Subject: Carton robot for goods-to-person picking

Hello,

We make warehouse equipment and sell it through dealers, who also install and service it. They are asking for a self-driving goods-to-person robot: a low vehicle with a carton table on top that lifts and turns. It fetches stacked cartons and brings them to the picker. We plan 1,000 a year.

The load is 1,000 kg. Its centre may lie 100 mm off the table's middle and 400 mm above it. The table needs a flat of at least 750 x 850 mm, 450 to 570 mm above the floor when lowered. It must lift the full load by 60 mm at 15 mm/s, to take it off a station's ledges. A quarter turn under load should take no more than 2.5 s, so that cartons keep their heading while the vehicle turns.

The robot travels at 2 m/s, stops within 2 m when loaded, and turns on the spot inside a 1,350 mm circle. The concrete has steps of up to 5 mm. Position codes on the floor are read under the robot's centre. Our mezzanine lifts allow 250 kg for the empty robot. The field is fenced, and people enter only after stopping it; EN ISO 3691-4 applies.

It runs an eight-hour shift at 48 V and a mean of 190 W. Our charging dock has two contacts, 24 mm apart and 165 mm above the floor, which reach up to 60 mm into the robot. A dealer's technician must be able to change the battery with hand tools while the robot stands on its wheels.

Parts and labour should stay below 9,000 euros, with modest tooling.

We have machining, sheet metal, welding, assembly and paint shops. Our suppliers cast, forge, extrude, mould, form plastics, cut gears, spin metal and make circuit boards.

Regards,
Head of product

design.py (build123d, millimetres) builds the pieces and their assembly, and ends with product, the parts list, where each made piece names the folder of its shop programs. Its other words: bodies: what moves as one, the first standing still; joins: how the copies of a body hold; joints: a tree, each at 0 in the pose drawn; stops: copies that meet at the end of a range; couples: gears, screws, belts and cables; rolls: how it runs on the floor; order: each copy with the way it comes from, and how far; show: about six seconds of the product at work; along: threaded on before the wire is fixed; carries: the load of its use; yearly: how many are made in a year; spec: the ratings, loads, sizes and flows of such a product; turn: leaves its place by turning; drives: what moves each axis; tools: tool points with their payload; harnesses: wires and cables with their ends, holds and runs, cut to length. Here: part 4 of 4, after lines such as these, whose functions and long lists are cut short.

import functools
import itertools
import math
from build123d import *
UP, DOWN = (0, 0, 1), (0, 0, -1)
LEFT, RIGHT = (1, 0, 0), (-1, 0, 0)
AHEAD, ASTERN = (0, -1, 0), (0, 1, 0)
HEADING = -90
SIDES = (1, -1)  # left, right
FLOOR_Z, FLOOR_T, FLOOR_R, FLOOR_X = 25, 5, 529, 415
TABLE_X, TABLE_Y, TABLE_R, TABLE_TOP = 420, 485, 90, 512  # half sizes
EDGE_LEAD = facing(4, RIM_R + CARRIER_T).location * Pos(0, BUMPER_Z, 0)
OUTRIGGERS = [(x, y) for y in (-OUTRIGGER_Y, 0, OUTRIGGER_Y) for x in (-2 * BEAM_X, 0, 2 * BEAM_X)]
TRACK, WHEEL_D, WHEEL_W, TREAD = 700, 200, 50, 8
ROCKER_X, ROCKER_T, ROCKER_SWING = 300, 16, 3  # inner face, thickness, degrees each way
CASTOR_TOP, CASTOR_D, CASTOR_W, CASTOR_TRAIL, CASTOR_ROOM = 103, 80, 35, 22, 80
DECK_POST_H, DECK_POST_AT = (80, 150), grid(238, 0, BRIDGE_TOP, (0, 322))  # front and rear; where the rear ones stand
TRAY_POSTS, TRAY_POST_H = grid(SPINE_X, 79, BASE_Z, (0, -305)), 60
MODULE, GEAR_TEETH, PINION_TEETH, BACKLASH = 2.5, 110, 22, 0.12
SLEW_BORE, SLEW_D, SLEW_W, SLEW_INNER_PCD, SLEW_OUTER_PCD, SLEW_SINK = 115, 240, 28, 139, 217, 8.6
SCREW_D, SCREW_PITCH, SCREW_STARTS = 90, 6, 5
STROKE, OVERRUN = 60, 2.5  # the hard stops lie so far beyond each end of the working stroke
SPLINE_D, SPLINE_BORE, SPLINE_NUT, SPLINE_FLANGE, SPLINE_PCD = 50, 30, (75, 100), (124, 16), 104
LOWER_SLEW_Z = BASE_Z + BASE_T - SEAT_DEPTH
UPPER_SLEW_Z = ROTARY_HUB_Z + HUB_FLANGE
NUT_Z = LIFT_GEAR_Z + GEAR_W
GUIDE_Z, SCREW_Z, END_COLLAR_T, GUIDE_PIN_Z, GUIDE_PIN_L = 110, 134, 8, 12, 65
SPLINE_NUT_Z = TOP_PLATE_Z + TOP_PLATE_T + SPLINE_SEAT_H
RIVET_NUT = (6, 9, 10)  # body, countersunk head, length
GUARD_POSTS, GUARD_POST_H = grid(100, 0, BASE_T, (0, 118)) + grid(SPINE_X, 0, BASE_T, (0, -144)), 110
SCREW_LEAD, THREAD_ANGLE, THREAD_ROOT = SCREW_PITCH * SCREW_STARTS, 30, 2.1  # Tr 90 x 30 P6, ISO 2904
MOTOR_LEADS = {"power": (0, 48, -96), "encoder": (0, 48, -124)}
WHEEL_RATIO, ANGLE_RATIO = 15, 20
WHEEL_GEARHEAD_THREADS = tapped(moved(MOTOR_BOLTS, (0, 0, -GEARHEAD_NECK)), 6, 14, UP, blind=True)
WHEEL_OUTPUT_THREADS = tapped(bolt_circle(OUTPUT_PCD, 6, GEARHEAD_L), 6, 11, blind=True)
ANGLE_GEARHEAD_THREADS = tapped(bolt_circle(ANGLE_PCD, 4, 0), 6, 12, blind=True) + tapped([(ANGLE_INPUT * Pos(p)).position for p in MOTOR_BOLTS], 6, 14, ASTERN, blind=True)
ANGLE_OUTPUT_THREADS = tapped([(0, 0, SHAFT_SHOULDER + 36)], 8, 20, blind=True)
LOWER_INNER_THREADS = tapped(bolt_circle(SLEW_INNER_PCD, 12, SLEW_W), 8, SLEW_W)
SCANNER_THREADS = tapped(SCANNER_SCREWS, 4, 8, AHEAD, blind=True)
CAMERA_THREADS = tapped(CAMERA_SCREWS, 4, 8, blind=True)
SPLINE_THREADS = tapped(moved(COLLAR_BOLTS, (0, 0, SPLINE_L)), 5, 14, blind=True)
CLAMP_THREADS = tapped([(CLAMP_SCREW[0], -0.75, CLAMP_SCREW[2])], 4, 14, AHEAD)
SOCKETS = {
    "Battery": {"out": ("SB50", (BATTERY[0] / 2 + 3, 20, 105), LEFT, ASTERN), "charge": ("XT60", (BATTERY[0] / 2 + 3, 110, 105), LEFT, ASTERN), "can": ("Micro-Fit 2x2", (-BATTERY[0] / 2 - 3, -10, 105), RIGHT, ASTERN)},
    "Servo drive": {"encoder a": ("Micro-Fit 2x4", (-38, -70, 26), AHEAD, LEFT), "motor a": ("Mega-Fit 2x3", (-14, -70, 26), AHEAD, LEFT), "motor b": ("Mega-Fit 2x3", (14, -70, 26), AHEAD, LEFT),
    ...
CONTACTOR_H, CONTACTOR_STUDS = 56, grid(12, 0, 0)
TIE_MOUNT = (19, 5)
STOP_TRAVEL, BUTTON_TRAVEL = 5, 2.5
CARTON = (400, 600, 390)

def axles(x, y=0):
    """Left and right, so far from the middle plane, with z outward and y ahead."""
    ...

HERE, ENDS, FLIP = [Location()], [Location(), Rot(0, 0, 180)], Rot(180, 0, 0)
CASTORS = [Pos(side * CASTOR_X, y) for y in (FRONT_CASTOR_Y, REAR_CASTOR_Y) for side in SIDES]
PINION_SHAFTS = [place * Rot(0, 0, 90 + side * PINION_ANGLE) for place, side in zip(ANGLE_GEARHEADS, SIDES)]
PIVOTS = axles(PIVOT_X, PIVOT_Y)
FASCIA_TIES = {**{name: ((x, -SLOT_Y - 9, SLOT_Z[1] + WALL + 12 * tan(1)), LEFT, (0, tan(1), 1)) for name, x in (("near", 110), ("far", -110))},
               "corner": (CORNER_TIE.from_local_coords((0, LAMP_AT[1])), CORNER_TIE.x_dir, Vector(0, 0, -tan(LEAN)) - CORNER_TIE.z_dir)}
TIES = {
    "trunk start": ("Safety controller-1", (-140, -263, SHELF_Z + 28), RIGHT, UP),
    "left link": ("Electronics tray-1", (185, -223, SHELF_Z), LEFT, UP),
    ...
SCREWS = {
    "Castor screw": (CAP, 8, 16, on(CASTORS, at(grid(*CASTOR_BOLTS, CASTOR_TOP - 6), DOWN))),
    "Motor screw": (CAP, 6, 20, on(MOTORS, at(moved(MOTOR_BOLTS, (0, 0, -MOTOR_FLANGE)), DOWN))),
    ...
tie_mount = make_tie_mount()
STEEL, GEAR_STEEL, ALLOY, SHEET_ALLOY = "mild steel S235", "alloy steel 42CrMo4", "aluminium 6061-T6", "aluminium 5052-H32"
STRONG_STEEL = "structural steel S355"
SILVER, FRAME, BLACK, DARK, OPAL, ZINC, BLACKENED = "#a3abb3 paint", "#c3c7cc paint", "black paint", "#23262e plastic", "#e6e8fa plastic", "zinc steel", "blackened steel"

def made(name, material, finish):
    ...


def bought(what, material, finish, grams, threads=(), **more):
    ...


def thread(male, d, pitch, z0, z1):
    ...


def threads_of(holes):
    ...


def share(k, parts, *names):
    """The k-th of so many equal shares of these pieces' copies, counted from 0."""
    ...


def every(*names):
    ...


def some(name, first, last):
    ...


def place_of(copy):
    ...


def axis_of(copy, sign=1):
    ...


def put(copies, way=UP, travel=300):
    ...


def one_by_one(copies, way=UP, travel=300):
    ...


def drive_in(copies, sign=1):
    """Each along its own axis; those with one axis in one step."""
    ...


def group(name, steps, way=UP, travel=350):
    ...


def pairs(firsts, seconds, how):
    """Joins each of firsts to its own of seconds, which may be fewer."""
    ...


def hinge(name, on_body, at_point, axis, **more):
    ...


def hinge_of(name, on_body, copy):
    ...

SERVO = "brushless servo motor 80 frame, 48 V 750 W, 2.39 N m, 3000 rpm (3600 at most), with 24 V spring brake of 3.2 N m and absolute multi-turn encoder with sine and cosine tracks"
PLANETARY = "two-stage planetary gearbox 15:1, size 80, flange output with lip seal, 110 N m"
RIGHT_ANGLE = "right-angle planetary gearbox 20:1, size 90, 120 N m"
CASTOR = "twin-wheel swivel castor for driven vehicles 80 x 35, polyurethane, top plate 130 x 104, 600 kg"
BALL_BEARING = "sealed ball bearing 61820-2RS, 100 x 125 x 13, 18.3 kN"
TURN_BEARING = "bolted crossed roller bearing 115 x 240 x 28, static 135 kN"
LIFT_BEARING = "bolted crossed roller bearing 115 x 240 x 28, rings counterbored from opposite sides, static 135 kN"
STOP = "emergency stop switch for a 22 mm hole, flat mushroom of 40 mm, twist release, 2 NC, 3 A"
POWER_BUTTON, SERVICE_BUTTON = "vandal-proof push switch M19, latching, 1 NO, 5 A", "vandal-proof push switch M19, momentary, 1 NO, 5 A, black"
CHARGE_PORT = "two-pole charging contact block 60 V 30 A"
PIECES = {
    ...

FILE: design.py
    **made("Screw wiper", "felt", "grey felt"),
    **made("Top plate", "aluminium 7075-T6", "aluminium"),
    **made("Disc", SHEET_ALLOY, SILVER),
    **made("Foot flange", STEEL, BLACK),
    **made("Core tube", STEEL, BLACK),
    **made("Head flange", STEEL, BLACK),
    **made("Shroud", SHEET_ALLOY, SILVER),
    **made("Collar", SHEET_ALLOY, SILVER),
    **made("Table beam", STRONG_STEEL, BLACK),
    **made("Outrigger", STRONG_STEEL, BLACK),
    **made("Table tray", "ABS", FRAME),
    **made("Table plate", ALLOY, "aluminium"),
    **made("Mat", "rubber NBR", "#34363c rubber"),
    **made("Edge strip", "acrylic", "white plastic"),
    **made("Top cover", "ABS", SILVER),
    **made("Window insert", "ABS", "black plastic"),
    **made("Gear guard", SHEET_ALLOY, BLACK),
    **made("Guard ring", SHEET_ALLOY, BLACK),
    **made("Fascia", "ABS", DARK),
    **made("Button panel", "ABS", "#15161a plastic"),
    **made("Left light", "PC", OPAL),
    **made("Right light", "PC", OPAL),
    **made("Lamp board", "FR4", "green plastic"),
    **made("Bumper carrier", SHEET_ALLOY, "aluminium"),
    **made("Nose bracket", "steel DC01", BLACK),
    **made("Camera bracket", "steel DC01", BLACK),
    **made("Sensor bracket", "steel DC01", ZINC),
    **made("Power board", "FR4", "green plastic"),
    **made("Drive tray", "steel DC01", ZINC),
    **made("Electronics tray", SHEET_ALLOY, "aluminium"),
    **made("Main board", "FR4", "green plastic"),
    "Pivot bush": bought("flanged composite bush 25 x 28 x 16.5, flange 35", "mild steel strip with sintered bronze and PTFE lining", "tin-plated steel", 19),
    "Pin circlip": bought("shaft circlip DIN 471 25 x 1.2, groove 23.9 x 1.3", "spring steel", BLACKENED, 1.8, flexible=True),
    "Axle circlip": bought("shaft circlip DIN 471 100 x 3, groove 96.5 x 3.15", "spring steel", BLACKENED, 48, flexible=True),
    "Buffer": bought("rubber stop buffer 25 x 30, one M6 stud", "rubber NR", "black rubber", 26, thread(True, 6, 1, 0, -FLOOR_T)),
    "Castor plate": bought(CASTOR, "steel", ZINC, 760), "Castor fork": bought(CASTOR, "steel", ZINC, 680), "Castor wheels": bought(CASTOR, "aluminium hubs with polyurethane treads", "#3a3c40 plastic", 800),
    "Servo motor": bought(SERVO, "aluminium", BLACK, 2500), "Servo rotor": bought(SERVO, "steel", "steel", 800),

    "Wheel gearhead": bought(PLANETARY, "steel", "aluminium", 1700, threads_of(WHEEL_GEARHEAD_THREADS)), "Wheel gearhead input": bought(PLANETARY, "steel", "steel", 200, threads_of(CLAMP_THREADS)),
    "Wheel gearhead output": bought(PLANETARY, "steel", "steel", 1000, threads_of(WHEEL_OUTPUT_THREADS)),
    "Angle gearhead": bought(RIGHT_ANGLE, "aluminium", "aluminium", 2600, threads_of(ANGLE_GEARHEAD_THREADS)), "Angle gearhead input": bought(RIGHT_ANGLE, "steel", "steel", 200, threads_of(CLAMP_THREADS)),
    "Angle gearhead output": bought(RIGHT_ANGLE, "steel", "steel", 1000, threads_of(ANGLE_OUTPUT_THREADS)),
    "Pinion key": bought("parallel key DIN 6885 A 6 x 6 x 28", "steel C45", "steel", 7.5), "Pinion washer": bought("shaft end washer 8.4 x 30 x 5", "steel", ZINC, 25),
    "Wheel bearing inner": bought(BALL_BEARING, "bearing steel", "ground steel", 165), "Wheel bearing outer": bought(BALL_BEARING, "bearing steel", "ground steel", 142),
    "Turn bearing outer": bought(TURN_BEARING, "bearing steel", "ground steel", 3900), "Turn bearing inner": bought(TURN_BEARING, "bearing steel", "ground steel", 2900, threads_of(LOWER_INNER_THREADS)),
    "Lift bearing outer": bought(LIFT_BEARING, "bearing steel", "ground steel", 3900), "Lift bearing inner": bought(LIFT_BEARING, "bearing steel", "ground steel", 2900),
    **{name: bought(f"slotted spring pin ISO 8752 8 x {length}, heavy duty", "spring steel", BLACKENED, round(0.23 * length, 1)) for name, length in (("Spring pin", 24), ("Base pin", 24), ("Guide pin", GUIDE_PIN_L))},
    "Drive pin": bought("half-length grooved pin ISO 8741 8 x 30", "steel", ZINC, 12), "Drive bush": bought("elastic coupling bush 8 x 14 x 7.5, polyurethane 92 Shore A", "polyurethane rubber", "#c98a2b rubber", 1),
    "Guide bush": bought("composite bush 70 x 75 x 30", "mild steel strip with sintered bronze and PTFE lining", "tin-plated steel", 130),
    "Spline shaft": bought("hollow ball spline shaft 50 x 30, hardened and ground, cut to length and drilled by its maker", "bearing steel", "ground steel", 3200, threads_of(SPLINE_THREADS)),
    "Spline nut": bought("flanged ball spline nut 50 x 75 x 100 with caged balls and seals, preloaded to its shaft, 1400 N m, 46 kN", "bearing steel", "ground steel", 2600),
    "Grease nipple": bought("grease nipple DIN 71412 A M6", "steel", ZINC, 3, thread(True, 6, 1, 0, -5.5)),
    "Clinch nut": {"bought": "CLINCH M4"},
    "Rivet nut": bought("blind rivet nut M4, countersunk head, sheet 1.5-3.5, steel", "steel", ZINC, 1.2, thread(False, 4, 0.7, 4.5 - RIVET_NUT[2], -RIVET_NUT[2])),
    "Grommet": bought("rubber grommet for a 12 mm hole, 12 x 8, 2.5 mm panel", "rubber EPDM", "black rubber", 1, flexible=True),
    "Battery bush": bought("flanged rubber bush 8 x 12 x 8, flange 16", "rubber EPDM", "black rubber", 0.8),
    "Edge trim": bought("self-adhesive edge channel for 6 mm plate, 157 long", "rubber EPDM", "black rubber", 4.5, flexible=True),
    "Stud cap": bought("push-on insulating cap for an M6 nut", "rubber EPDM", "red rubber", 1),
    "Contact edge": bought("safety contact edge 14 x 12, 880 long, 8k2, 24 V, with lead and adhesive back", "rubber EPDM", "#2c2e36 rubber", 140),
    "Scanner": bought("safety laser scanner 24 V 4 W, 4 m field, four field sets chosen by two input pairs, two OSSD outputs and Ethernet, with leads", "aluminium", "black plastic", 250, threads_of(SCANNER_THREADS)),
    "Charge port": bought(CHARGE_PORT, "PA6-GF30 V0", "black plastic", 200, threads_of(SCANNER_THREADS)), "Charge contact": bought(CHARGE_PORT, "copper", "copper", 8),
    "Stop body": bought(STOP, "PA6", "yellow plastic", 14, thread(True, 22, 1.5, -13, -0.5)), "Stop head": bought(STOP, "PA6", "#f0283c plastic", 14),
    "Stop nut": bought(STOP, "PA6", "grey plastic", 4, thread(False, 22, 1.5, 0, 6)), "Stop contacts": bought(STOP, "PA6", "grey plastic", 28),
    "Power button": bought(POWER_BUTTON, "stainless steel 304", "stainless steel", 22, thread(True, 19, 1, 0, -16)), "Power cap": bought(POWER_BUTTON, "stainless steel 304", "stainless steel", 3.6),
    "Service button": bought(SERVICE_BUTTON, "aluminium", "#30343a paint", 14, thread(True, 19, 1, 0, -16)), "Service cap": bought(SERVICE_BUTTON, "aluminium", "#30343a paint", 2),
    "Button nut": bought("panel nut M19 x 1", "nickel brass", "nickel", 4.2, thread(False, 19, 1, 0, 3)), "Hole plug": bought("nylon hole plug 19, flat", "PA6", "black plastic", 1.4),
    "Floor camera": bought("code-reading camera with ring light, USB, 5 V 2.5 W, with lead", "aluminium", BLACK, 130, threads_of(CAMERA_THREADS)),
    "Proximity switch": bought("inductive proximity switch M12 x 50, 8 mm on all metals, PNP, 24 V, with lead", "nickel brass", "nickel", 28, thread(True, 12, 1, 0, -50)),
    "Height sensor": bought("optical distance sensor M12 x 50, 10 to 100 mm, 24 V, with lead", "nickel brass", "nickel", 28, thread(True, 12, 1, 0, -50)),
    "Sensor nut": bought("panel nut M12 x 1", "nickel brass", "nickel", 4.5, thread(False, 12, 1, 0, 4)),
    "Battery": bought("lithium-ion battery pack 48 V 40 Ah with protection board (BMS), thermistors, fuses and CAN", "steel", "#27508c paint", 16000),
    "Contactor": bought("DC contactor 48 V 100 A, coil 24 V 4 W with suppressor, with mirror contact", "PBT-GF30 V0", "black plastic", 260),
    "Shunt regulator": bought("shunt regulator for a 48 V bus, chopper at 57 V with resistor 0.8 ohm, 4 kW peak, 5 kJ a stop", "aluminium", "aluminium", 300),
    "Converter": bought("DC-DC converter 48 V to 24 V 150 W", "aluminium", "aluminium", 340), "Speaker": bought("enclosed loudspeaker 8 ohm 2 W, with leads", "ABS", "black plastic", 45),
    "Servo drive": bought("two-channel servo drive 48 V, 2 x 20 A, 60 A peak, CANopen, two-channel STO, brake outputs with a supply input of their own, sine and cosine passed through", "aluminium", "#3c4450 paint", 650),
    "Computer": bought("fanless navigation computer 24 V 20 W with two Wi-Fi aerials", "aluminium", "dark grey paint", 520),
    "Safety controller": bought("safety controller 24 V 3 W, CAN, speed monitoring of two axes, twelve safe outputs of 1 A and a relay contact", "PC-ABS V0", "yellow plastic", 240),
    "Tray post": bought("hexagon standoff M6 x 60, male-female", "brass", "nickel", 42, thread(True, 6, 1, 0, -10) + thread(False, 6, 1, TRAY_POST_H, TRAY_POST_H - 13)),
    **{name: bought(f"hexagon standoff M6 x {high}, male-female", "steel", ZINC, round(0.67 * high), thread(True, 6, 1, 0, -stud) + thread(False, 6, 1, high, high - 13))
       for name, high, stud in (("Guard post", GUARD_POST_H, 10), ("Front deck post", DECK_POST_H[0], 10), ("Rear deck post", DECK_POST_H[1], 8))},
    "Board post": bought("hexagon standoff M3 x 10, male-female", "brass", "nickel", 2, thread(True, 3, 0.5, 0, -5) + thread(False, 3, 0.5, 10, 3)),
    "Tie mount": bought("self-adhesive cable tie mount 19 x 19", "PA6", "white plastic", 0.8),
    "Carton": bought("shipping carton {} x {} x {}".format(*CARTON), "card", "#c9a274 paint", 1400, prop=True),
    **{name: {"bought": f"{standard} {'' if standard == 'TAPPING' else 'M'}{size}x{length}"} for name, (standard, size, length, _) in SCREWS.items()}}
PIECES["Cover screw"]["finish"] = "stainless steel"

HANDS, CORNERS = ("left", "right"), ("front left", "front right", "rear left", "rear right")
PRESSED = {"front stop": "Stop head-1", "rear stop": "Stop head-2", "power": "Power cap-1", "reset": "Service cap-1", "brake release": "Service cap-2"}
BODIES = {
    "frame": ["Floor plate-1"],
    "hub": every("Rotary hub", "Turn bearing inner", "Turn gear", "Lift bearing inner", "Hub screw", "Guide bar", "Guide screw", "Spline shaft", "Guide pin", "End collar", "Collar screw"),
    "nut": every("Lift nut", "Lift bearing outer", "Lift gear", "Gear screw", "Nut screw", "Grease nipple"),
    "table": every("Lift screw", "Guide bush", "Top plate", "Top plate screw", "Spline seat", "Spline nut", "Spline screw", "Spring pin", "Disc", "Foot flange", "Core tube", "Head flange", "Pedestal screw", "Shroud",
                   "Shroud screw", "Collar", "Table beam", "Outrigger", "Beam screw", "Table tray", "Underside screw", "Edge strip", "Table plate", "Table screw", "Rivet nut", "Mat", "Carton") + share(0, 3, "Clinch nut"),
    **{name: [copy] for name, copy in PRESSED.items()}}
JOINTS = [
    hinge("turn", "frame", (0, 0, LOWER_SLEW_Z + SLEW_W / 2), UP, moves="hub"), hinge("nut", "hub", (0, 0, UPPER_SLEW_Z + SLEW_W / 2), UP),
    {"name": "lift", "type": "slide", "on": "hub", "moves": "table", "at": [0, 0, SPLINE_NUT_Z + SPLINE_NUT[1] / 2], "axis": UP, "range": [-OVERRUN, STROKE + OVERRUN]},
    *[{"name": name, "type": "slide", "on": "frame", "moves": name, "at": list(place_of(copy).position), "axis": axis_of(copy, -1), "range": [0, STOP_TRAVEL if "stop" in name else BUTTON_TRAVEL]} for name, copy in PRESSED.items()]]
COUPLES = [{"follows": "nut", "drive": "lift", "ratio": -360 / SCREW_LEAD, "between": ["Lift nut-1", "Lift screw-1"], "starts": SCREW_STARTS}]
END_STOPS = [{"joint": "lift", "at": -OVERRUN, "between": ["Lift screw-1", "Rotary hub-1"]}, {"joint": "lift", "at": STROKE + OVERRUN, "between": ["Spline nut-1", "End collar-1"]}]
for k, (hand, axis, gear) in enumerate(zip(HANDS, ("lift", "turn"), ("nut", "turn"))):
    n, rocker, wheel, pinion = k + 1, f"{hand} rocker", f"{hand} wheel", f"{axis.title()} pinion"
    BODIES[rocker] = share(k, 2, "Rocker arm", "Rocker shelf", "Rocker rib", "Pivot boss", "Pivot bush", "Stub axle", "Wheel gearhead", "Axle screw", "Wheel bearing inner", "Bearing spacer", "Axle circlip") + share(
        k, 4, "Servo motor", "Motor screw", "Castor plate", "Castor screw")
    BODIES[wheel] = share(k, 2, "Wheel hub", "Tyre", "Wheel bearing outer", "Drive cap", "Drive pin", "Drive bush", "Output screw", "Wheel gearhead output")
    BODIES[f"{hand} rotor"] = [f"Servo rotor-{n}", f"Wheel gearhead input-{n}", f"Clamp screw-{n}"]
    BODIES[f"{axis} rotor"] = [f"Servo rotor-{n + 2}", f"Angle gearhead input-{n}", f"Clamp screw-{n + 2}"]
    BODIES[f"{axis} pinion"] = every(pinion, f"{pinion} screw") + share(k, 2, "Angle gearhead output", "Pinion key", "Pinion washer")
    JOINTS += [hinge(rocker, "frame", PIVOTS[k].position, LEFT, range=[-ROCKER_SWING, ROCKER_SWING], holds_by="load"), hinge(wheel, rocker, axles(TRACK / 2)[k].position, LEFT),
               hinge_of(f"{hand} rotor", rocker, f"Servo rotor-{n}"), hinge_of(f"{axis} pinion", "frame", f"Angle gearhead output-{n}"), hinge_of(f"{axis} rotor", "frame", f"Servo rotor-{n + 2}")]
    COUPLES += [{"follows": f"{hand} rotor", "drive": wheel, "ratio": SIDES[k] * WHEEL_RATIO, "between": share(k, 2, "Wheel gearhead input", "Wheel gearhead output"), "unit": True},
                {"follows": f"{axis} pinion", "drive": gear, "ratio": -GEAR_TEETH / PINION_TEETH, "between": every(pinion, f"{axis.title()} gear")},
                {"follows": f"{axis} rotor", "drive": f"{axis} pinion", "ratio": ANGLE_RATIO, "between": share(k, 2, "Angle gearhead input", "Angle gearhead output"), "unit": True}]
    END_STOPS += [{"joint": rocker, "at": way * ROCKER_SWING, "between": [f"Rocker arm-{n}", buffer]} for way, buffer in zip(SIDES, share(k, 2, "Buffer"))]
for k, corner in enumerate(CORNERS):
    BODIES[f"{corner} swivel"], BODIES[f"{corner} castor"] = share(k, 4, "Castor fork"), share(k, 4, "Castor wheels")
    JOINTS += [hinge(f"{corner} swivel", f"{HANDS[k]} rocker" if k < 2 else "frame", CASTORS[k].position + Vector(0, 0, CASTOR_TOP - 12), UP),
               hinge_of(f"{corner} castor", f"{corner} swivel", f"Castor wheels-{k + 1}")]


def member_under(nut):
    """The beam or outrigger in which a rivet nut is set."""
    x, y, _ = place_of(nut).position
    return f"Outrigger-{OUTRIGGERS.index((x, y)) + 1}" if (x, y) in OUTRIGGERS else f"Table beam-{1 + (x > 0)}"


CLINCHED = {"Disc-1": share(0, 3, "Clinch nut"), "Drive tray-1": share(2, 6, "Clinch nut"), "Drive tray-2": share(3, 6, "Clinch nut"), "Electronics tray-1": share(2, 3, "Clinch nut")}
JOINS = [
    # MAG fillet welds, TIG on the guard ring; the button panels are welded ultrasonically.
    *pairs(every("Rim", "Spine", "Cross rib", "Bulkhead", "Pivot cheek", "Pivot rib", "Bridge leg", "Cover bracket", "Corner bracket", "Castor guard"), every("Floor plate"), "weld"),
    *[join for first, second in (("Seat rail", "Spine"), ("Bulkhead", "Spine"), ("Castor bridge", "Spine"), ("Castor bridge", "Bridge leg"), ("Castor guard", "Spine"), ("Pivot cheek", "Bulkhead"), ("Pivot cheek", "Pivot rib"),
                                 ("Pivot rib", "Spine"), ("Rocker shelf", "Rocker arm"), ("Rocker rib", "Rocker arm"), ("Rocker rib", "Rocker shelf"), ("Pivot boss", "Rocker arm"), ("Core tube", "Foot flange"),
                                 ("Head flange", "Core tube"), ("Guard ring", "Gear guard"), ("Button panel", "Fascia")) for join in pairs(every(first), every(second), "weld")],
    *[[rib, spine, "weld"] for rib in every("Cross rib", "Battery shelf") for spine in every("Spine")], *pairs(every("Seat rail"), ["Cross rib-2"], "weld"),
    *[[copy, beam, "weld"] for copy in every("Outrigger") for beam in every("Table beam") if place_of(copy).position.X * place_of(beam).position.X >= 0],
    *[join for first, second in (("Pivot bush", "Pivot boss"), ("Wheel bearing outer", "Wheel hub"), ("Drive pin", "Wheel hub"), ("Drive bush", "Drive cap"), ("Spring pin", "Top plate"), ("Base pin", "Seat rail"),
                                 ("Guide bush", "Lift screw"), ("Spline shaft", "Guide bar"), ("Guide pin", "Guide bar"), ("Stud cap", "Contactor")) for join in pairs(every(first), every(second), "press")],
    *pairs(every("Wheel gearhead input", "Angle gearhead input"), every("Servo rotor"), "clamp"),
    *[[nut, sheet, "press"] for sheet, nuts in CLINCHED.items() for nut in nuts],
    # A rivet nut is pulled until its neck folds
    *[[nut, member_under(nut), "crimp"] for nut in every("Rivet nut")],
    # The tread is moulded into the grooves of the primed hub.
    *pairs(every("Tyre"), every("Wheel hub"), "overmould"),
    *[join for k, bracket in enumerate(("Nose bracket", "Corner bracket")) for join in pairs(share(k, 2, "Grommet"), every(bracket), "snap")],
    *pairs(every("Battery bush"), ["Cross rib-2"], "press"), *pairs(every("Edge trim"), every("Spine"), "glue"),
    *[join for first, second in (("Left light", "Fascia"), ("Right light", "Fascia"), ("Window insert", "Top cover"), ("Contact edge", "Bumper carrier"), ("Mat", "Table plate"), ("Edge strip", "Table tray"), ("Screw wiper", "Nip guard"))
      for join in pairs(every(first), every(second), "glue")],
    *pairs(every("Tie mount"), [row[0] for row in TIES.values()], "glue"), *pairs(every("Hole plug"), ["Button panel-2"], "snap"), ["Carton-1", "Mat-1", "rests"]]


def rocker_steps(k):
    out, inward = (SIDES[k], 0, 0), (-SIDES[k], 0, 0)
    own = functools.partial(share, k, 2)
    bearings = [share(2 * k + n, 4, "Wheel bearing inner", "Wheel bearing outer") for n in (0, 1)]
    wheel = [*put(own("Wheel hub")), {"put": own("Tyre"), "in_place": "poured"}, *put(bearings[0], inward), *put(own("Bearing spacer"), out), *put(bearings[1], out), *drive_in(own("Drive pin"))]
    steps = [*one_by_one(own("Rocker arm", "Rocker rib", "Rocker shelf")), *put(own("Pivot boss"), out), *drive_in(own("Pivot bush")),
             *put(own("Wheel gearhead", "Wheel gearhead input", "Wheel gearhead output"), inward), *put(own("Stub axle"), out), *drive_in(own("Axle screw")),
             *put(share(k, 4, "Servo motor", "Servo rotor"), inward), *drive_in(share(k, 4, "Motor screw", "Clamp screw")), *castor_steps(k)]
    return [*group(f"{HANDS[k]} rocker", steps), *put(own("Pivot pin"), out, 150), *[step for clip in own("Pin circlip") for step in put(clip, axis_of(clip), 15)],
            *group(f"{HANDS[k]} wheel", wheel, out), *put(own("Axle circlip"), out), *group(f"{HANDS[k]} cap", [*put(own("Drive cap")), *drive_in(own("Drive bush"))], out), *drive_in(own("Output screw"))]


def castor_steps(k):
    return [*put(share(k, 4, "Castor plate", "Castor fork", "Castor wheels"), DOWN), *drive_in(share(k, 4, "Castor screw"))]


def lift_steps():
    """Teeth, thread and guide bar are greased as they go in."""
    steps = put("Lift base-1")
    for k in (0, 1):
        motor = [*put(share(k, 2, "Angle gearhead", "Angle gearhead input", "Angle gearhead output")), *put(share(k + 2, 4, "Servo motor", "Servo rotor"), AHEAD), *drive_in(share(k + 2, 4, "Motor screw", "Clamp screw"))]
        steps += [*group(("lift motor", "turn motor")[k], motor, DOWN), *drive_in(share(k, 2, "Gearhead screw")), *put(share(k, 2, "Pinion key"), PINION_SHAFTS[k].x_axis.direction, 30)]
    return steps + [
        *put(every("Turn bearing outer", "Turn bearing inner")), *drive_in(every("Bearing screw")), *put("Turn gear-1"),
        *group("hub", [*put("Rotary hub-1"), *group("guide", [*one_by_one(every("Guide bar", "Spline shaft")), *drive_in(every("Guide pin"))], DOWN, 400), *drive_in(every("Guide screw"))]), *put("Turn pinion-1"),
        *group("lift gear", [*put("Lift gear-1"), *put(every("Lift bearing inner", "Lift bearing outer"), DOWN), *drive_in(every("Gear screw"))]), *drive_in(every("Hub screw")),
        *one_by_one(every("Lift pinion", "Pinion washer")), *drive_in(every("Turn pinion screw", "Lift pinion screw")), *group("lift screw", [*put("Lift screw-1"), *put("Guide bush-1", DOWN)], UP, 400),
        {"put": ["Lift nut-1"], "path": [[0, 0, 3 * SCREW_LEAD], [0, 0, 250]], "lead": SCREW_LEAD, "at": [0, 0, NUT_Z]}, *drive_in(every("Nut screw", "Grease nipple"))]


def mounts_on(*copies):
    """The tie mounts that are stuck to these copies."""
    return [step for mount, row in zip(every("Tie mount"), TIES.values()) if row[0] in copies for step in put(mount, axis_of(mount), 20)]


def fascia_steps(k):
    own, out = functools.partial(share, k, 2), axis_of(f"Stop body-{k + 1}")
    inward = [-v for v in out]
    steps = [*put(own("Fascia")), *put(own("Button panel"), inward, 100)]
    for light, lamp in zip(own("Left light", "Right light"), own("Lamp board")):
        steps += [*put(light, axis_of(lamp), 60), *put(lamp, axis_of(lamp, -1), 60)]
    steps += [*drive_in(own("Lamp screw")), *put(own("Stop body", "Stop head"), out, 80), *one_by_one(own("Stop nut", "Stop contacts"), inward, 80)]
    if k:
        steps += put(every("Hole plug"), out, 30)
    else:
        for button in (every("Power button", "Power cap"), *(share(n, 2, "Service button", "Service cap") for n in (0, 1))):
            steps += put(button, out, 60)
        steps += put(every("Button nut"), inward, 60)
    steps += [{"put": step["put"], "path": [Vector(step["from"]) * 5, [0, SIDES[k] * 350, 0]]} for step in mounts_on(*own("Fascia"))]
    return [*group(("front fascia", "rear fascia")[k], steps, (AHEAD, ASTERN)[k]), *drive_in(share(k, 4, "Cover screw"))]


def clinched(sheet):
    return [*put(sheet), *drive_in(CLINCHED[sheet])]


# Service: each fascia pulls off after two screws and one plug. Behind the rear one the battery is unplugged, and slides out after four screws more.
# After its four screws the top cover rises 180 round the guard ring and the pedestal; that opens the fuses, the grease nipple and the gears, and both wheels,
# which come off sideways once their sills are unscrewed.
# Frame, rockers, gear guard, pedestal core and table frame are each welded, reamed and powder-coated before anything is fitted to them;
# the order lists only the placing of their pieces
ORDER = [
    *one_by_one(every("Floor plate", "Spine", "Cross rib", "Battery shelf", "Bulkhead", "Pivot cheek", "Pivot rib", "Bridge leg", "Castor bridge", "Castor guard", "Seat rail", "Rim", "Cover bracket", "Corner bracket")),
    *drive_in(every("Edge trim", "Base pin", "Battery bush") + share(1, 2, "Grommet")), *put(every("Buffer")), *castor_steps(2), *castor_steps(3), *rocker_steps(0), *rocker_steps(1),
    *group("camera", [*one_by_one(every("Floor camera", "Camera bracket")), *drive_in(some("Sensor screw", 9, 12))]), *mounts_on("Floor plate-1", "Spine-1"), *drive_in(some("Sensor screw", 13, 14)),
    *group("lift unit", lift_steps()), *drive_in(every("Base screw")),
    *group("scanner", [*one_by_one(["Nose bracket-1", "Scanner-1"], AHEAD), *drive_in(some("Sensor screw", 1, 4) + share(0, 4, "Grommet")), *mounts_on("Nose bracket-1")]),
    *group("lift sensors", [*put("Sensor bracket-1"), *put(every("Proximity switch", "Height sensor")), *put(some("Sensor nut", 1, 3)), *put(some("Sensor nut", 4, 6), DOWN, 60)]),
    *[step for hand, tray, side in zip(HANDS, every("Drive tray"), SIDES)
      for step in ({"group": f"{hand} tray", "steps": clinched(tray)}, {"put": [f"@{hand} tray"], "path": [[0, 0, 2], [side * 8, 0, 0], [0, 0, 250]]})],
    *put(every("Wheel arch", "Sill")), *drive_in(some("Bracket screw", 1, 2) + some("Bracket screw", 5, 16) + every("Sill screw") + some("Sensor screw", 15, 16)),
    *put(every("Guard post", "Tray post")), *group("nip guard", [*put("Nip guard-1"), *put("Screw wiper-1", DOWN)]), *drive_in(share(0, 2, "Guard screw")),
    *group("electronics tray", clinched("Electronics tray-1")), *drive_in(every("Tray screw")), *put(every("Board post", "Front deck post", "Rear deck post")),
    *put(every("Contactor", "Converter", "Speaker", "Servo drive", "Shunt regulator", "Computer", "Safety controller", "Main board")),
    {"put": ["Power board-1"], "path": [[0, 0, 5], [3, 0, 0], [0, 0, 250]]}, *drive_in(every("Unit screw", "Board screw")),
    *mounts_on(*every("Electronics tray", "Drive tray", "Servo drive", "Safety controller", "Sensor bracket", "Castor bridge")),
    *[step for k, way in enumerate((AHEAD, ASTERN)) for step in put(share(k, 2, "Bumper carrier"), way) + drive_in(share(k, 2, "Bumper screw")) + put(share(k, 2, "Contact edge"), (ENDS[k] * EDGE_LEAD).z_axis.direction)],
    *put("Battery-1", ASTERN, 420), *drive_in(every("Battery screw")),
    *group("charge port", [*put("Nose bracket-2"), *put(every("Charge port", "Charge contact"), ASTERN), *drive_in(some("Sensor screw", 5, 8) + share(1, 4, "Grommet")), *mounts_on("Nose bracket-2")]),
    *drive_in(some("Bracket screw", 3, 4)), *drive_in(every("Stud cap")), *fascia_steps(0), *fascia_steps(1),
    *group("gear guard", one_by_one(["Gear guard-1", "Guard ring-1"])), *drive_in(share(1, 2, "Guard screw")), *group("top cover", [*put("Top cover-1"), *put("Window insert-1", DOWN)], UP, 450), *drive_in(some("Cover screw", 5, 8)),
    *one_by_one(every("Top plate", "Spline seat")), *drive_in(every("Top plate screw", "Spring pin")), *put("Spline nut-1"), *drive_in(every("Spline screw")), *put("End collar-1"), *drive_in(every("Collar screw")),
    *group("disc", clinched("Disc-1")),
    *group("pedestal core", one_by_one(every("Foot flange", "Core tube", "Head flange"))), *drive_in(every("Pedestal screw")), *one_by_one(every("Shroud")), *drive_in(every("Shroud screw")),
    *group("table frame", [*one_by_one(["Table beam-1", "Outrigger-2", "Table beam-2"] + [copy for copy in every("Outrigger") if copy != "Outrigger-2"]), *drive_in(every("Rivet nut")),
                           *one_by_one(every("Table tray", "Collar"), DOWN), *drive_in(every("Underside screw", "Edge strip"))]),
    *drive_in(every("Beam screw")), *put("Table plate-1"), *drive_in(every("Table screw")), *one_by_one(every("Mat", "Carton"))]

# ---------------------------------------------------------------- wiring
# Rails
#   +48V         battery with its protection board; 38 A with both wheels at their rating, 110 A for a second at their peak; slow fuse F1 50 A on the power board
#   +48V_DRIVE   +48V behind both contactors, which stand in series; a slow fuse of 40 A for each servo drive: 18 A a motor, 54 A at a wheel's peak.
#                A relay charges it through 47 ohm before the contactors close. Above 57 V the shunt regulator takes what the motors feed back: 2.4 kJ in a loaded stop
#   +48V_AUX     +48V behind a fuse of 5 A; feeds the converter, 2.3 A, and the precharge
#   +24V         converter, 6 A, behind a fuse of 5 A on the main board; computer, the drives' logic, and the safety controller with all that it feeds, 4 A
#   BRAKE_24V    one safe output for each drive, 0.8 A; the brakes have no other supply
#   +24V_AUX     +24V behind a fuse of 0.5 A; lift sensors and lamps
#   +3V3         regulator on the main board, 0.5 A; controller, gyro, CAN and amplifier
#   CHARGE       20 A from the tail's contacts, through the battery's own fuse; its protection board keeps them dead until it finds a charger
# Loads and inputs
#   left wheel and lift: motor, brake and encoder on the left drive; right wheel and turn: on the right drive; each by its own two harnesses.
#   The encoders are absolute: rotor angle, lift height and table angle are known at power-up, and the home and lower limit switches only check them
#   both drives, computer and safety controller: 24 V and CAN from the main board, by their links; the battery's CAN by the rear loom
#   stop buttons (two channels each), reset and brake release buttons, contact edges: safety controller, by the front and the rear loom
#   scanner: by its safety lead, on which the safety controller chooses the field from the wheels' sine and cosine tracks
#   STO, brake supply and those tracks, contactor coils, mirror contacts and precharge relay: safety controller, by the left and the right safety loom
#   home, lower limit and height sensors, speaker and rear lamps: main board, by the rear loom; power button and front lamps: by the front loom
#   floor camera and the scanner's data: computer, by their own leads. The power button switches the battery's output, through its protection board
# A stop is of category 1: the drives brake on a ramp that the safety controller watches, 1.7 m from 2 m/s. At standstill, after 1.8 s, or as soon as
# a wheel leaves the ramp, it drops STO, the brake supply and both contactors, and the spring brakes close. It resets only with both mirror contacts closed.
FEED, BRANCH, HEAVY, THIN = "AWG8 silicone", "AWG10 silicone", "AWG12 silicone", "AWG24"
FEED_AMPS, BRANCH_AMPS = 38, 36
BEFORE_LIFT, BEFORE_COVERS = "Sensor screw-14", "Bracket screw-4"  # the steps after which harnesses are laid
LINK_CABLE, SENSOR_CABLE, EDGE_CABLE = ("4x0.34 screened twisted-pair cable", 5.2), ("3x0.14 cable", 3.2), ("2x0.25 cable", 3.4)
ENCODER_CABLE = ("8x0.14 screened twisted-pair cable", 5.4)
CORE_COLOURS = ("white", "brown", "green", "yellow", "grey", "pink", "blue", "red")  # DIN 47100


def loose(size, amps, nets, colours="red black"):
    return [(net, f"{size} {colour}", amps) for net, colour in zip(nets.split(), colours.split())]


def cable(kind, amps, nets):
    return {"kind": kind[0], "d": kind[1], "cores": [(net, colour, amps) for net, colour in zip(nets.split(), CORE_COLOURS)]}


def cores(drop):
    return drop["cores"] if isinstance(drop, dict) else drop


def pin_nets(drops):
    return [net.split(">")[0] for drop in drops.values() for net, _, _ in cores(drop)]


def port(copy, name):
    plug, mouth, out, row = SOCKETS[copy.rpartition("-")[0]][name]
    return terminal(copy, plug, mouth, out, row, keyed=f"label {name}")


def terminal(copy, by, point, out, row=None, **more):
    """An end, given in the copy's own frame."""
    place = place_of(copy)
    ways = {key: (place * Pos(way)).position - place.position for key, way in (("out", out), ("row", row)) if way is not None}
    return {"on": copy, "by": by, "at": (place * Pos(point)).position, **ways, **more}


def header(copy, ref):
    return {"board": copy, "ref": ref, "keyed": f"label {ref}"}


def tie_mount(key):
    return f"Tie mount-{list(TIES).index(key) + 1}"


def covered(cover, *via):
    return {"via": list(via), "cover": cover}


def harness(name, ends, runs, sources=None, ties=None, forks=None, ready=None, after=BEFORE_COVERS):
    """sources: for each plug, what its pins reach, in their order. ties: tie mounts, with the bundle's diameter there. forks: loose breakouts."""
    wires, cables = [], [{**ready, **dict(zip(("from", "to"), ends))}] if ready else []
    pins = {end: itertools.count(1) for end in ends}
    for source, drops in (sources or {}).items():
        for end, drop in drops.items():
            rows = [[net, str(next(pins[source])), str(next(pins[end])), colour, amps] for net, colour, amps in cores(drop)]
            if isinstance(drop, dict):
                cables.append({**drop, "from": source, "to": end, "cores": rows})
            else:
                wires += [[net, f"{source}.{a}", f"{end}.{b}", size, amps] for net, a, b, size, amps in rows]
    holds = {key: {"at": point, "along": along} for key, (point, along) in (forks or {}).items()}
    for key, d in (ties or {}).items():
        _, point, along, normal = TIES[key]
        holds[key] = {"tie": tie_mount(key), "at": Vector(point) + Vector(normal) * (TIE_MOUNT[1] + d / 2 + 0.2), "along": Vector(along).normalized()}
    if after == BEFORE_LIFT:
        ends = {key: end if end.get("by") == "lead" else {**end, "after": BEFORE_COVERS} for key, end in ends.items()}
    return {"name": name, "after": after, "ends": ends, "holds": holds, "runs": runs, "wires": wires, "cables": cables}


def inline_plug(tie, wires, out=LEFT, **more):
    """Half of an inline pair, which is tied to a mount."""
    return terminal(tie_mount(tie), f"Micro-Fit 2x{len(wires) // 2}", (0, 0, TIE_MOUNT[1] + 3.7), out, ASTERN, **more)


def edge_drop(end):
    return cable(EDGE_CABLE, 0.01, f"{end}_EDGE_A {end}_EDGE_B".upper())


def edge_lead(n, end):
    inward, drop = -EDGE_LEAD.z_axis.direction, edge_drop(end)
    ends = {"edge": terminal(f"Contact edge-{n}", "lead", EDGE_LEAD.position + inward * 7, inward), "plug": inline_plug(f"{end} edge", cores(drop), RIGHT, mates=f"{end.title()} loom.edge", fitted_in_place=True)}
    return harness(f"{end.title()} edge lead", ends, [["edge", 63, "plug"]], {"edge": {"plug": drop}})


def stop_drops(end):
    return {f"stop {name}": loose("AWG22", 0.02, f"{end}_{net}_A {end}_{net}_B".upper(), "yellow orange") for name, net in (("in", "test"), ("out", "stop"))}


def bundled(*groups):
    return [wire for drops in groups for drop in drops.values() for wire in drop]


def loom_plugs(end):
    return {"fascia": inline_plug(f"{end} fascia", bundled(*FASCIA_DROPS[end])), "edge": inline_plug(f"{end} edge", cores(edge_drop(end)))}


def safety_drops(end):
    return {"fascia": bundled(FASCIA_DROPS[end][1]), "edge": edge_drop(end)}


def fascia_loom(n, end, tail):
    """It is fitted to the fascia on the bench, and ends in one plug. Its points are given as at the nose."""
    drops = {name: drop for drops in FASCIA_DROPS[end] for name, drop in drops.items()}
    near, far, corner = ties = [f"{end} {name}" for name in FASCIA_TIES]
    ends = {"near lamp": header(f"Lamp board-{2 * n - 1}", "J1"), "far lamp": header(f"Lamp board-{2 * n}", "J1"),
            **{name: terminal(f"Stop contacts-{n}", "ferrule", (0, 19 * side, -39), (0, side, 0), LEFT, pitch=10) for name, side in zip(("stop in", "stop out"), SIDES)},
            **{name: terminal(copy, "spade 2.8", (0, 0, -37), DOWN, LEFT, pitch=9.5) for name, copy in zip(("power", "reset", "release"), every("Power button", "Service button")) if name in drops},
            "plug": inline_plug(f"{end} fascia", bundled(drops), RIGHT, mates=f"{end.title()} loom.fascia", after=f"@{end} fascia")}

    def there(*via):
        return [Vector(item).rotate(Axis.Z, 180 * (n - 1)) if isinstance(item, tuple) else item for item in via]

    tails = {"power": (90, (228, -352, 166)), "reset": (70, (218, -362, 148)), "release": (95, (228, -352, 138)), "stop in": (90, (235, -345, 152)), "stop out": (200, (250, -305, 155), (315, -300, 152))}
    runs = [covered("braid", *there("plug", *tail, "panel")), *[there("panel", *way, name) for name, way in tails.items() if name in drops],
            covered("sleeve", *there("panel", 245, (240, -300, 162), (320, -285, 158), "near lamp")),
            covered("sleeve", *there("panel", 200, (222, -420, 172), (195, -460, 180), near, 222, far, 200, (-195, -462, 180), corner, 175, (-320, -350, 153), (-335, -305, 153), "far lamp"))]
    return harness(f"{end.title()} fascia loom", ends, runs, {"plug": drops}, dict.fromkeys(ties, 3.5), {"panel": there((205, -375, 158), (-1, 3, 0))}, after=tie_mount(corner))


def safe_drive(hand):
    return cable(ENCODER_CABLE, 0.8, " ".join(f"{hand}_{net}" for net in ("STO_A", "STO_B", "BRAKE_24V", "BRAKE_0V", "SIN+", "SIN-", "COS+", "COS-")))


def lamp_drops(hands):
    return {f"{name} lamp": loose(THIN, 0.06, f"+24V_AUX LAMP_{hand}>LAMP", "red blue") for name, hand in zip(("near", "far"), hands)}


def board_wires(end):
    return [(net.split(">")[0], *rest) for net, *rest in bundled(FASCIA_DROPS[end][0])]


# What each fascia takes from the main board, and from the safety controller.
FASCIA_DROPS = {"front": ({**lamp_drops("LR"), "power": loose("AWG22", 0.01, "WAKE GND", "white black")},
                          {**stop_drops("front"), **{name: loose("AWG22", 0.01, f"{name}_TEST {name}".upper(), f"brown {colour}") for name, colour in (("reset", "green"), ("release", "violet"))}}),
                "rear": (lamp_drops("RL"), stop_drops("rear"))}
LINK_DROPS = {"unit": cable(LINK_CABLE, 2.3, "+24V GND CANH CANL")}
FRONT_DROPS = {"fascia": board_wires("front")}
REAR_DROPS = {"converter": loose("AWG20", 4, "+24V_IN GND"), "battery": cable(("4x0.14 screened twisted-pair cable", 4.2), 0.05, "WAKE GND CANH CANL"),
              **{name: cable(SENSOR_CABLE, 0.03, f"{name.upper()}_24V +24V_AUX GND") for name in ("home", "low", "height")},
              "speaker": loose(THIN, 0.3, "SPEAKER_A SPEAKER_B"), "fascia": board_wires("rear")}
MOTOR_WIRES = loose(HEAVY, 19, "U V W", "red yellow blue") + loose("AWG16 silicone", 0.4, "FRAME BRAKE BRAKE_RETURN", "green-yellow white black")
MAIN, POWER, SAFETY = "Main board-1", "Power board-1", "Safety controller-1"
HARNESSES = [
    harness("Battery feed", {"battery": port("Battery-1", "out"), "board": header(POWER, "J1")}, [["battery", 220, (190, 290, 180), (175, 235, 150), "board"]], {"battery": {"board": loose(FEED, FEED_AMPS, "GND +48V", "black red")}}),
    harness("Contactor pair", {"board": header(POWER, "J2"), **{name: terminal(f"Contactor-{n}", "ring M6", (-12, 0, CONTACTOR_H), RIGHT, UP) for name, n in (("second", 1), ("first", 2))}},
            [["board", 135, (265, 190, 110), "second"], ["board", 125, (268, 245, 110), "first"]], {"board": {"second": loose(FEED, FEED_AMPS, "+48V_DRIVE"), "first": loose(FEED, FEED_AMPS, "+48V_FUSED")}}),
    harness("Contactor link", {name: terminal(f"Contactor-{n}", "ring M6", (12, 0, CONTACTOR_H), way, UP) for name, n, way in (("second", 1, ASTERN), ("first", 2, AHEAD))},
            [["first", 60, "second"]], {"first": {"second": loose(FEED, FEED_AMPS, "+48V_BETWEEN")}}),
    harness("Regulator lead", {"board": header(POWER, "J6"), "regulator": port("Shunt regulator-1", "bus")}, [["board", 145, (215, 262, 135), "regulator"]], {"board": {"regulator": loose(BRANCH, 2, "GND +48V_DRIVE", "black red")}}),
    harness("Left supply", {"board": header(POWER, "J3"), "drive": port("Servo drive-1", "supply")}, [["board", 180, (235, 135, 160), "drive"]], {"board": {"drive": loose(BRANCH, BRANCH_AMPS, "GND +48V_LEFT", "black red")}}),
    harness("Right supply", {"board": header(POWER, "J4"), "aux": header(POWER, "J5"), "drive": port("Servo drive-2", "supply"), "converter": port("Converter-1", "in")},
            [["board", 240, (190, 130, 115), (116, 110, 66), "crossing left"], ["aux", 180, (150, 140, 90), (116, 124, 66), "crossing left"], covered("braid", "crossing left", 95, "crossing right"),
             ["crossing right", 270, (-116, 110, 66), (-150, 100, 90), (-200, 110, 160), "drive"], ["crossing right", 285, (-116, 104, 58), (-170, 96, 55), (-235, 130, 50), "converter"]],
            {"board": {"drive": loose(BRANCH, BRANCH_AMPS, "GND +48V_RIGHT", "black red")}, "aux": {"converter": loose("AWG18", 2.3, "+48V_AUX GND")}}, {"crossing left": 11.5, "crossing right": 11.5}, after=BEFORE_LIFT),
    harness("Charging lead", {"port": terminal("Charge port-1", "lead", (-30, -468, 120), RIGHT, UP, pitch=6), "battery": port("Battery-1", "charge")},
            [["port", 78, "charge", 165, (170, 435, 150), "battery"]], {"port": {"battery": loose(HEAVY, 20, "GND CHARGE", "black red")}}, {"charge": 9.2}),
    *[harness(name, {"board": header(MAIN, ref), "unit": unit}, [["board", *way, "unit"]], {"board": LINK_DROPS}, {tie: LINK_CABLE[1] for tie in way if tie in TIES}) for name, ref, unit, way in (
        ("Safety link", "J3", port(SAFETY, "link"), (125, (-85, -318, 255))),
        ("Computer link", "J4", port("Computer-1", "link"), (120, (82, -335, 255))),
        ("Left drive link", "J5", port("Servo drive-1", "control"), (180, (88, -248, 245), (140, -226, 222), "left link", 250, (235, -170, 205), (215, -85, 243))),
        ("Right drive link", "J6", port("Servo drive-2", "control"), (175, (-72, -238, 240), "right link", 235, (-205, -170, 205), (-208, -85, 243))))],
    harness("Scanner safety lead", {"safety": port(SAFETY, "scanner"), "scanner": terminal("Scanner-1", "lead", (-30, -468, 115), RIGHT)},
            [["safety", 160, (-160, -425, 170), "scanner safety", 78, "scanner"]],
            {"safety": {"scanner": cable(("8x0.14 cable", 4.9), 0.2, "OSSD_A +24V_SCANNER GND OSSD_B FIELD_A1 FIELD_A2 FIELD_B1 FIELD_B2")}}, {"scanner safety": 4.9}),
    harness("Right safety loom", {"safety": port(SAFETY, "right"), "drive": port("Servo drive-2", "safety")}, [["safety", 190, "right safety", 132, (-198, 5, 245), "drive"]],
            {"safety": {"drive": safe_drive("RIGHT")}}, {"right safety": ENCODER_CABLE[1]}),
    harness("Left safety loom", {"safety": port(SAFETY, "left"), "drive": port("Servo drive-1", "safety"), "second": port("Contactor-1", "coil"), "first": port("Contactor-2", "coil"), "precharge": header(POWER, "J7")},
            [covered("braid", "safety", 180, (-125, -200, 204), (-75, -212, 200), "safety crossing", 395, (100, -212, 222), (180, -190, 232), (262, -130, 205), "left middle", 106, "left rear", 245, (280, 110, 160), (300, 160, 75), "left bay"),
             ["left middle", 205, (268, 0, 200), (245, 28, 248), "drive"], ["left bay", 75, (322, 232, 55), "second"], ["left bay", 155, (304, 285, 50), (325, 315, 60), "first"], ["left rear", 235, (255, 110, 140), (170, 140, 110), "precharge"]],
            {"safety": {"drive": safe_drive("LEFT"), **{name: loose(THIN, 0.2, f"COIL_{k} COIL_{k}_RETURN MIRROR_{k}_TEST MIRROR_{k}", "brown blue yellow orange") for name, k in (("first", "A"), ("second", "B"))},
                        "precharge": loose(THIN, 0.01, "RELAY GND", "violet black")}}, {"safety crossing": 9, "left middle": 9, "left rear": 6, "left bay": 5.5}),
    harness("Scanner data lead", {"computer": port("Computer-1", "scanner"), "scanner": terminal("Scanner-1", "lead", (30, -468, 115), LEFT)},
            [["computer", 150, (160, -427, 170), "scanner data", 80, "scanner"]], ties={"scanner data": 4.5}, ready={"kind": "Cat6", "d": 4.5}),
    harness("Camera lead", {"camera": terminal("Floor camera-1", "lead", (0, -25, -14), AHEAD), "computer": port("Computer-1", "camera")},
            [["camera", 215, (50, -58, 68), (116, -62, 68), (134, -92, 86), "camera tie", 180, (142, -168, 125), (140, -180, 185), "computer"]], ties={"camera tie": 4}, ready={"kind": "USB cable", "d": 4, "amps": 0.5}, after=BEFORE_LIFT),
    edge_lead(1, "front"), edge_lead(2, "rear"), fascia_loom(1, "front", (185, (170, -430, 195), (210, -410, 170))), fascia_loom(2, "rear", (175, (185, -432, 132), (212, -420, 158))),
    harness("Front loom", {"board": header(MAIN, "J2"), "safety": port(SAFETY, "front"), **loom_plugs("front")},
            [covered("braid", "board", 160, (-25, -385, 240), (-30, -430, 212), "nose middle"),
             covered("braid", "safety", 160, (-135, -385, 243), (-130, -430, 212), "nose right", 105, "nose middle", 75, "fascia"),
             ["nose middle", 125, (60, -432, 184), "nose left", 155, (124, -446, 100), (130, -478, 68), "edge"]],
            {"board": FRONT_DROPS, "safety": safety_drops("front")}, {"nose right": 7.5, "nose middle": 8.5, "nose left": EDGE_CABLE[1]}),
    harness("Rear loom",
            {"board": header(MAIN, "J1"), "safety": port(SAFETY, "rear"), "converter": port("Converter-1", "out"), "battery": port("Battery-1", "can"), **loom_plugs("rear"),
             "speaker": terminal("Speaker-1", "lead", (0, 26, 12), ASTERN, LEFT, pitch=2),
             **{name: terminal(copy, "lead", (0, 0, -54), DOWN) for name, copy in zip(("home", "low", "height"), every("Proximity switch", "Height sensor"))}},
            [covered("braid", "board", 150, (-60, -285, 245), "trunk start", 120, "trunk front"),
             covered("braid", "safety", 130, (-195, -285, 240), "trunk front"),
             covered("braid", "trunk front", 195, (-268, -130, 195), "trunk middle", 106, "trunk rear", 230, (-270, 92, 168), (-255, 135, 105), "right bay", 165, (-215, 255, 100), "right tail", 65, "fascia"),
             covered("braid", "trunk rear", 280, (-268, 92, 168), (-235, 104, 135), (-170, 92, 112), (-150, 130, 95), "sensors"),
             ["sensors", 78, "home"], ["sensors", 85, "low"], ["sensors", 68, "height"],
             ["right bay", 80, (-255, 228, 45), "converter"], ["right bay", 150, (-215, 265, 42), (-185, 288, 42), "speaker"], ["right bay", 245, (-215, 245, 130), (-170, 275, 175), "battery"],
             ["right tail", 255, (-165, 380, 125), (-150, 435, 110), (-130, 478, 68), "edge"]],
            {"board": REAR_DROPS, "safety": safety_drops("rear")},
            {"trunk start": 10.5, "trunk front": 12.5, "trunk middle": 12.5, "trunk rear": 12.5, "sensors": 7.5, "right bay": 10, "right tail": 7.5})]
for axis, n, side, channel in (("left wheel", 1, 1, "a"), ("right wheel", 2, -1, "b"), ("lift", 3, 1, "b"), ("turn", 4, -1, "a")):
    for lead, socket, drop, lengths, d in (("power", "motor", MOTOR_WIRES, (170, 165), 12.5), ("encoder", "encoder", cable(ENCODER_CABLE, 0.15, "+5V 0V DATA+ DATA- SIN+ SIN- COS+ COS-"), (220, 190), 5.4)):
        tie, motor = f"{axis} {lead}", terminal(f"Servo motor-{n}", "lead", MOTOR_LEADS[lead], ASTERN)
        way = (lengths[0], tie, lengths[1]) if tie in TIES else (168, (motor["at"].X + 8 * side, -122, 140))
        run = ["motor", *way, "drive"]
        HARNESSES.append(harness(tie.capitalize(), {"drive": port(f"Servo drive-{SIDES.index(side) + 1}", f"{socket} {channel}"), "motor": motor},
                                 [covered("orange braid", *run) if lead == "power" else run], {"drive": {"motor": drop}}, {tie: d} if tie in TIES else {}))

def headed(value):
    """Turns every point and direction from the robot's frame into the product's."""
    if isinstance(value, dict):
        return {key: item if key in ("pieces", "spec") else headed(item) for key, item in value.items()}
    if isinstance(value, (list, tuple, Vector)):
        items = list(value)
        if len(items) == 3 and all(isinstance(v, (int, float)) for v in items):
            return [round(v, 5) + 0 for v in Vector(items).rotate(Axis.Z, HEADING)]
        return [headed(item) for item in items]
    return value


PAYLOAD = 1000
product = headed({
    "name": "Goods-to-person warehouse robot with lifting turntable and carton table",
    "yearly": 1000,
    "pieces": PIECES, "bodies": BODIES, "joins": JOINS, "joints": JOINTS, "couples": COUPLES, "stops": END_STOPS, "order": ORDER, "harnesses": HARNESSES,
    # 2.39 N m rated and 7.2 peak at each motor. Wheels: 15:1 at 95%, capped at 2 m/s, and at 75 N m in braking and reversing. Turn: 100:1 at 88%. Lift: 100:1 and a 30 lead at 42% in all.
    # The lift's thread is too steep to be sure to lock itself: the motor's brake holds the load.
    # The drives limit the current of turn and lift. To turn at constant height, the lift motor runs with the turn motor, and keeps 600 rpm in hand.
    "drives": [
        *[{"joint": f"{hand} wheel", "by": share(k, 4, "Servo motor", "Servo rotor"), "rated": 34, "peak": 100, "speed": 1146, "brake": True} for k, hand in enumerate(HANDS)],
        {"joint": "lift", "by": share(2, 4, "Servo motor", "Servo rotor"), "rated": 15000, "peak": 21000, "speed": 15, "brake": True, "with": "turn"},
        {"joint": "turn", "by": share(3, 4, "Servo motor", "Servo rotor"), "rated": 210, "peak": 460, "speed": 180, "brake": True}],
    "tools": [{"on": "Mat-1", "at": [0, 0, TABLE_TOP], "payload_kg": PAYLOAD}],
    "carries": [{"on": ["Table plate-1"], "newtons": round(PAYLOAD * 9.81)}],
    "rolls": {"along": AHEAD, "wheels": [[f"{hand} wheel", f"Tyre-{k + 1}"] for k, hand in enumerate(HANDS)] + [[f"{corner} castor", f"Castor wheels-{k + 1}"] for k, corner in enumerate(CORNERS)]},
    "show": [{"light": True, "seconds": 0.3}, {"move": {"roll": 500}, "seconds": 1.2}, {"move": {"lift": STROKE}, "seconds": 4}, {"move": {"roll": 0, "turn": 90}, "seconds": 1.5}],
    # The size is the base's; the watts are the mean over a shift, which takes four fifths of the battery.
    "spec": {"grams": 200000, "size": [1090, 830, None], "volts": 48, "watts": 190, "run_hours": 8}})
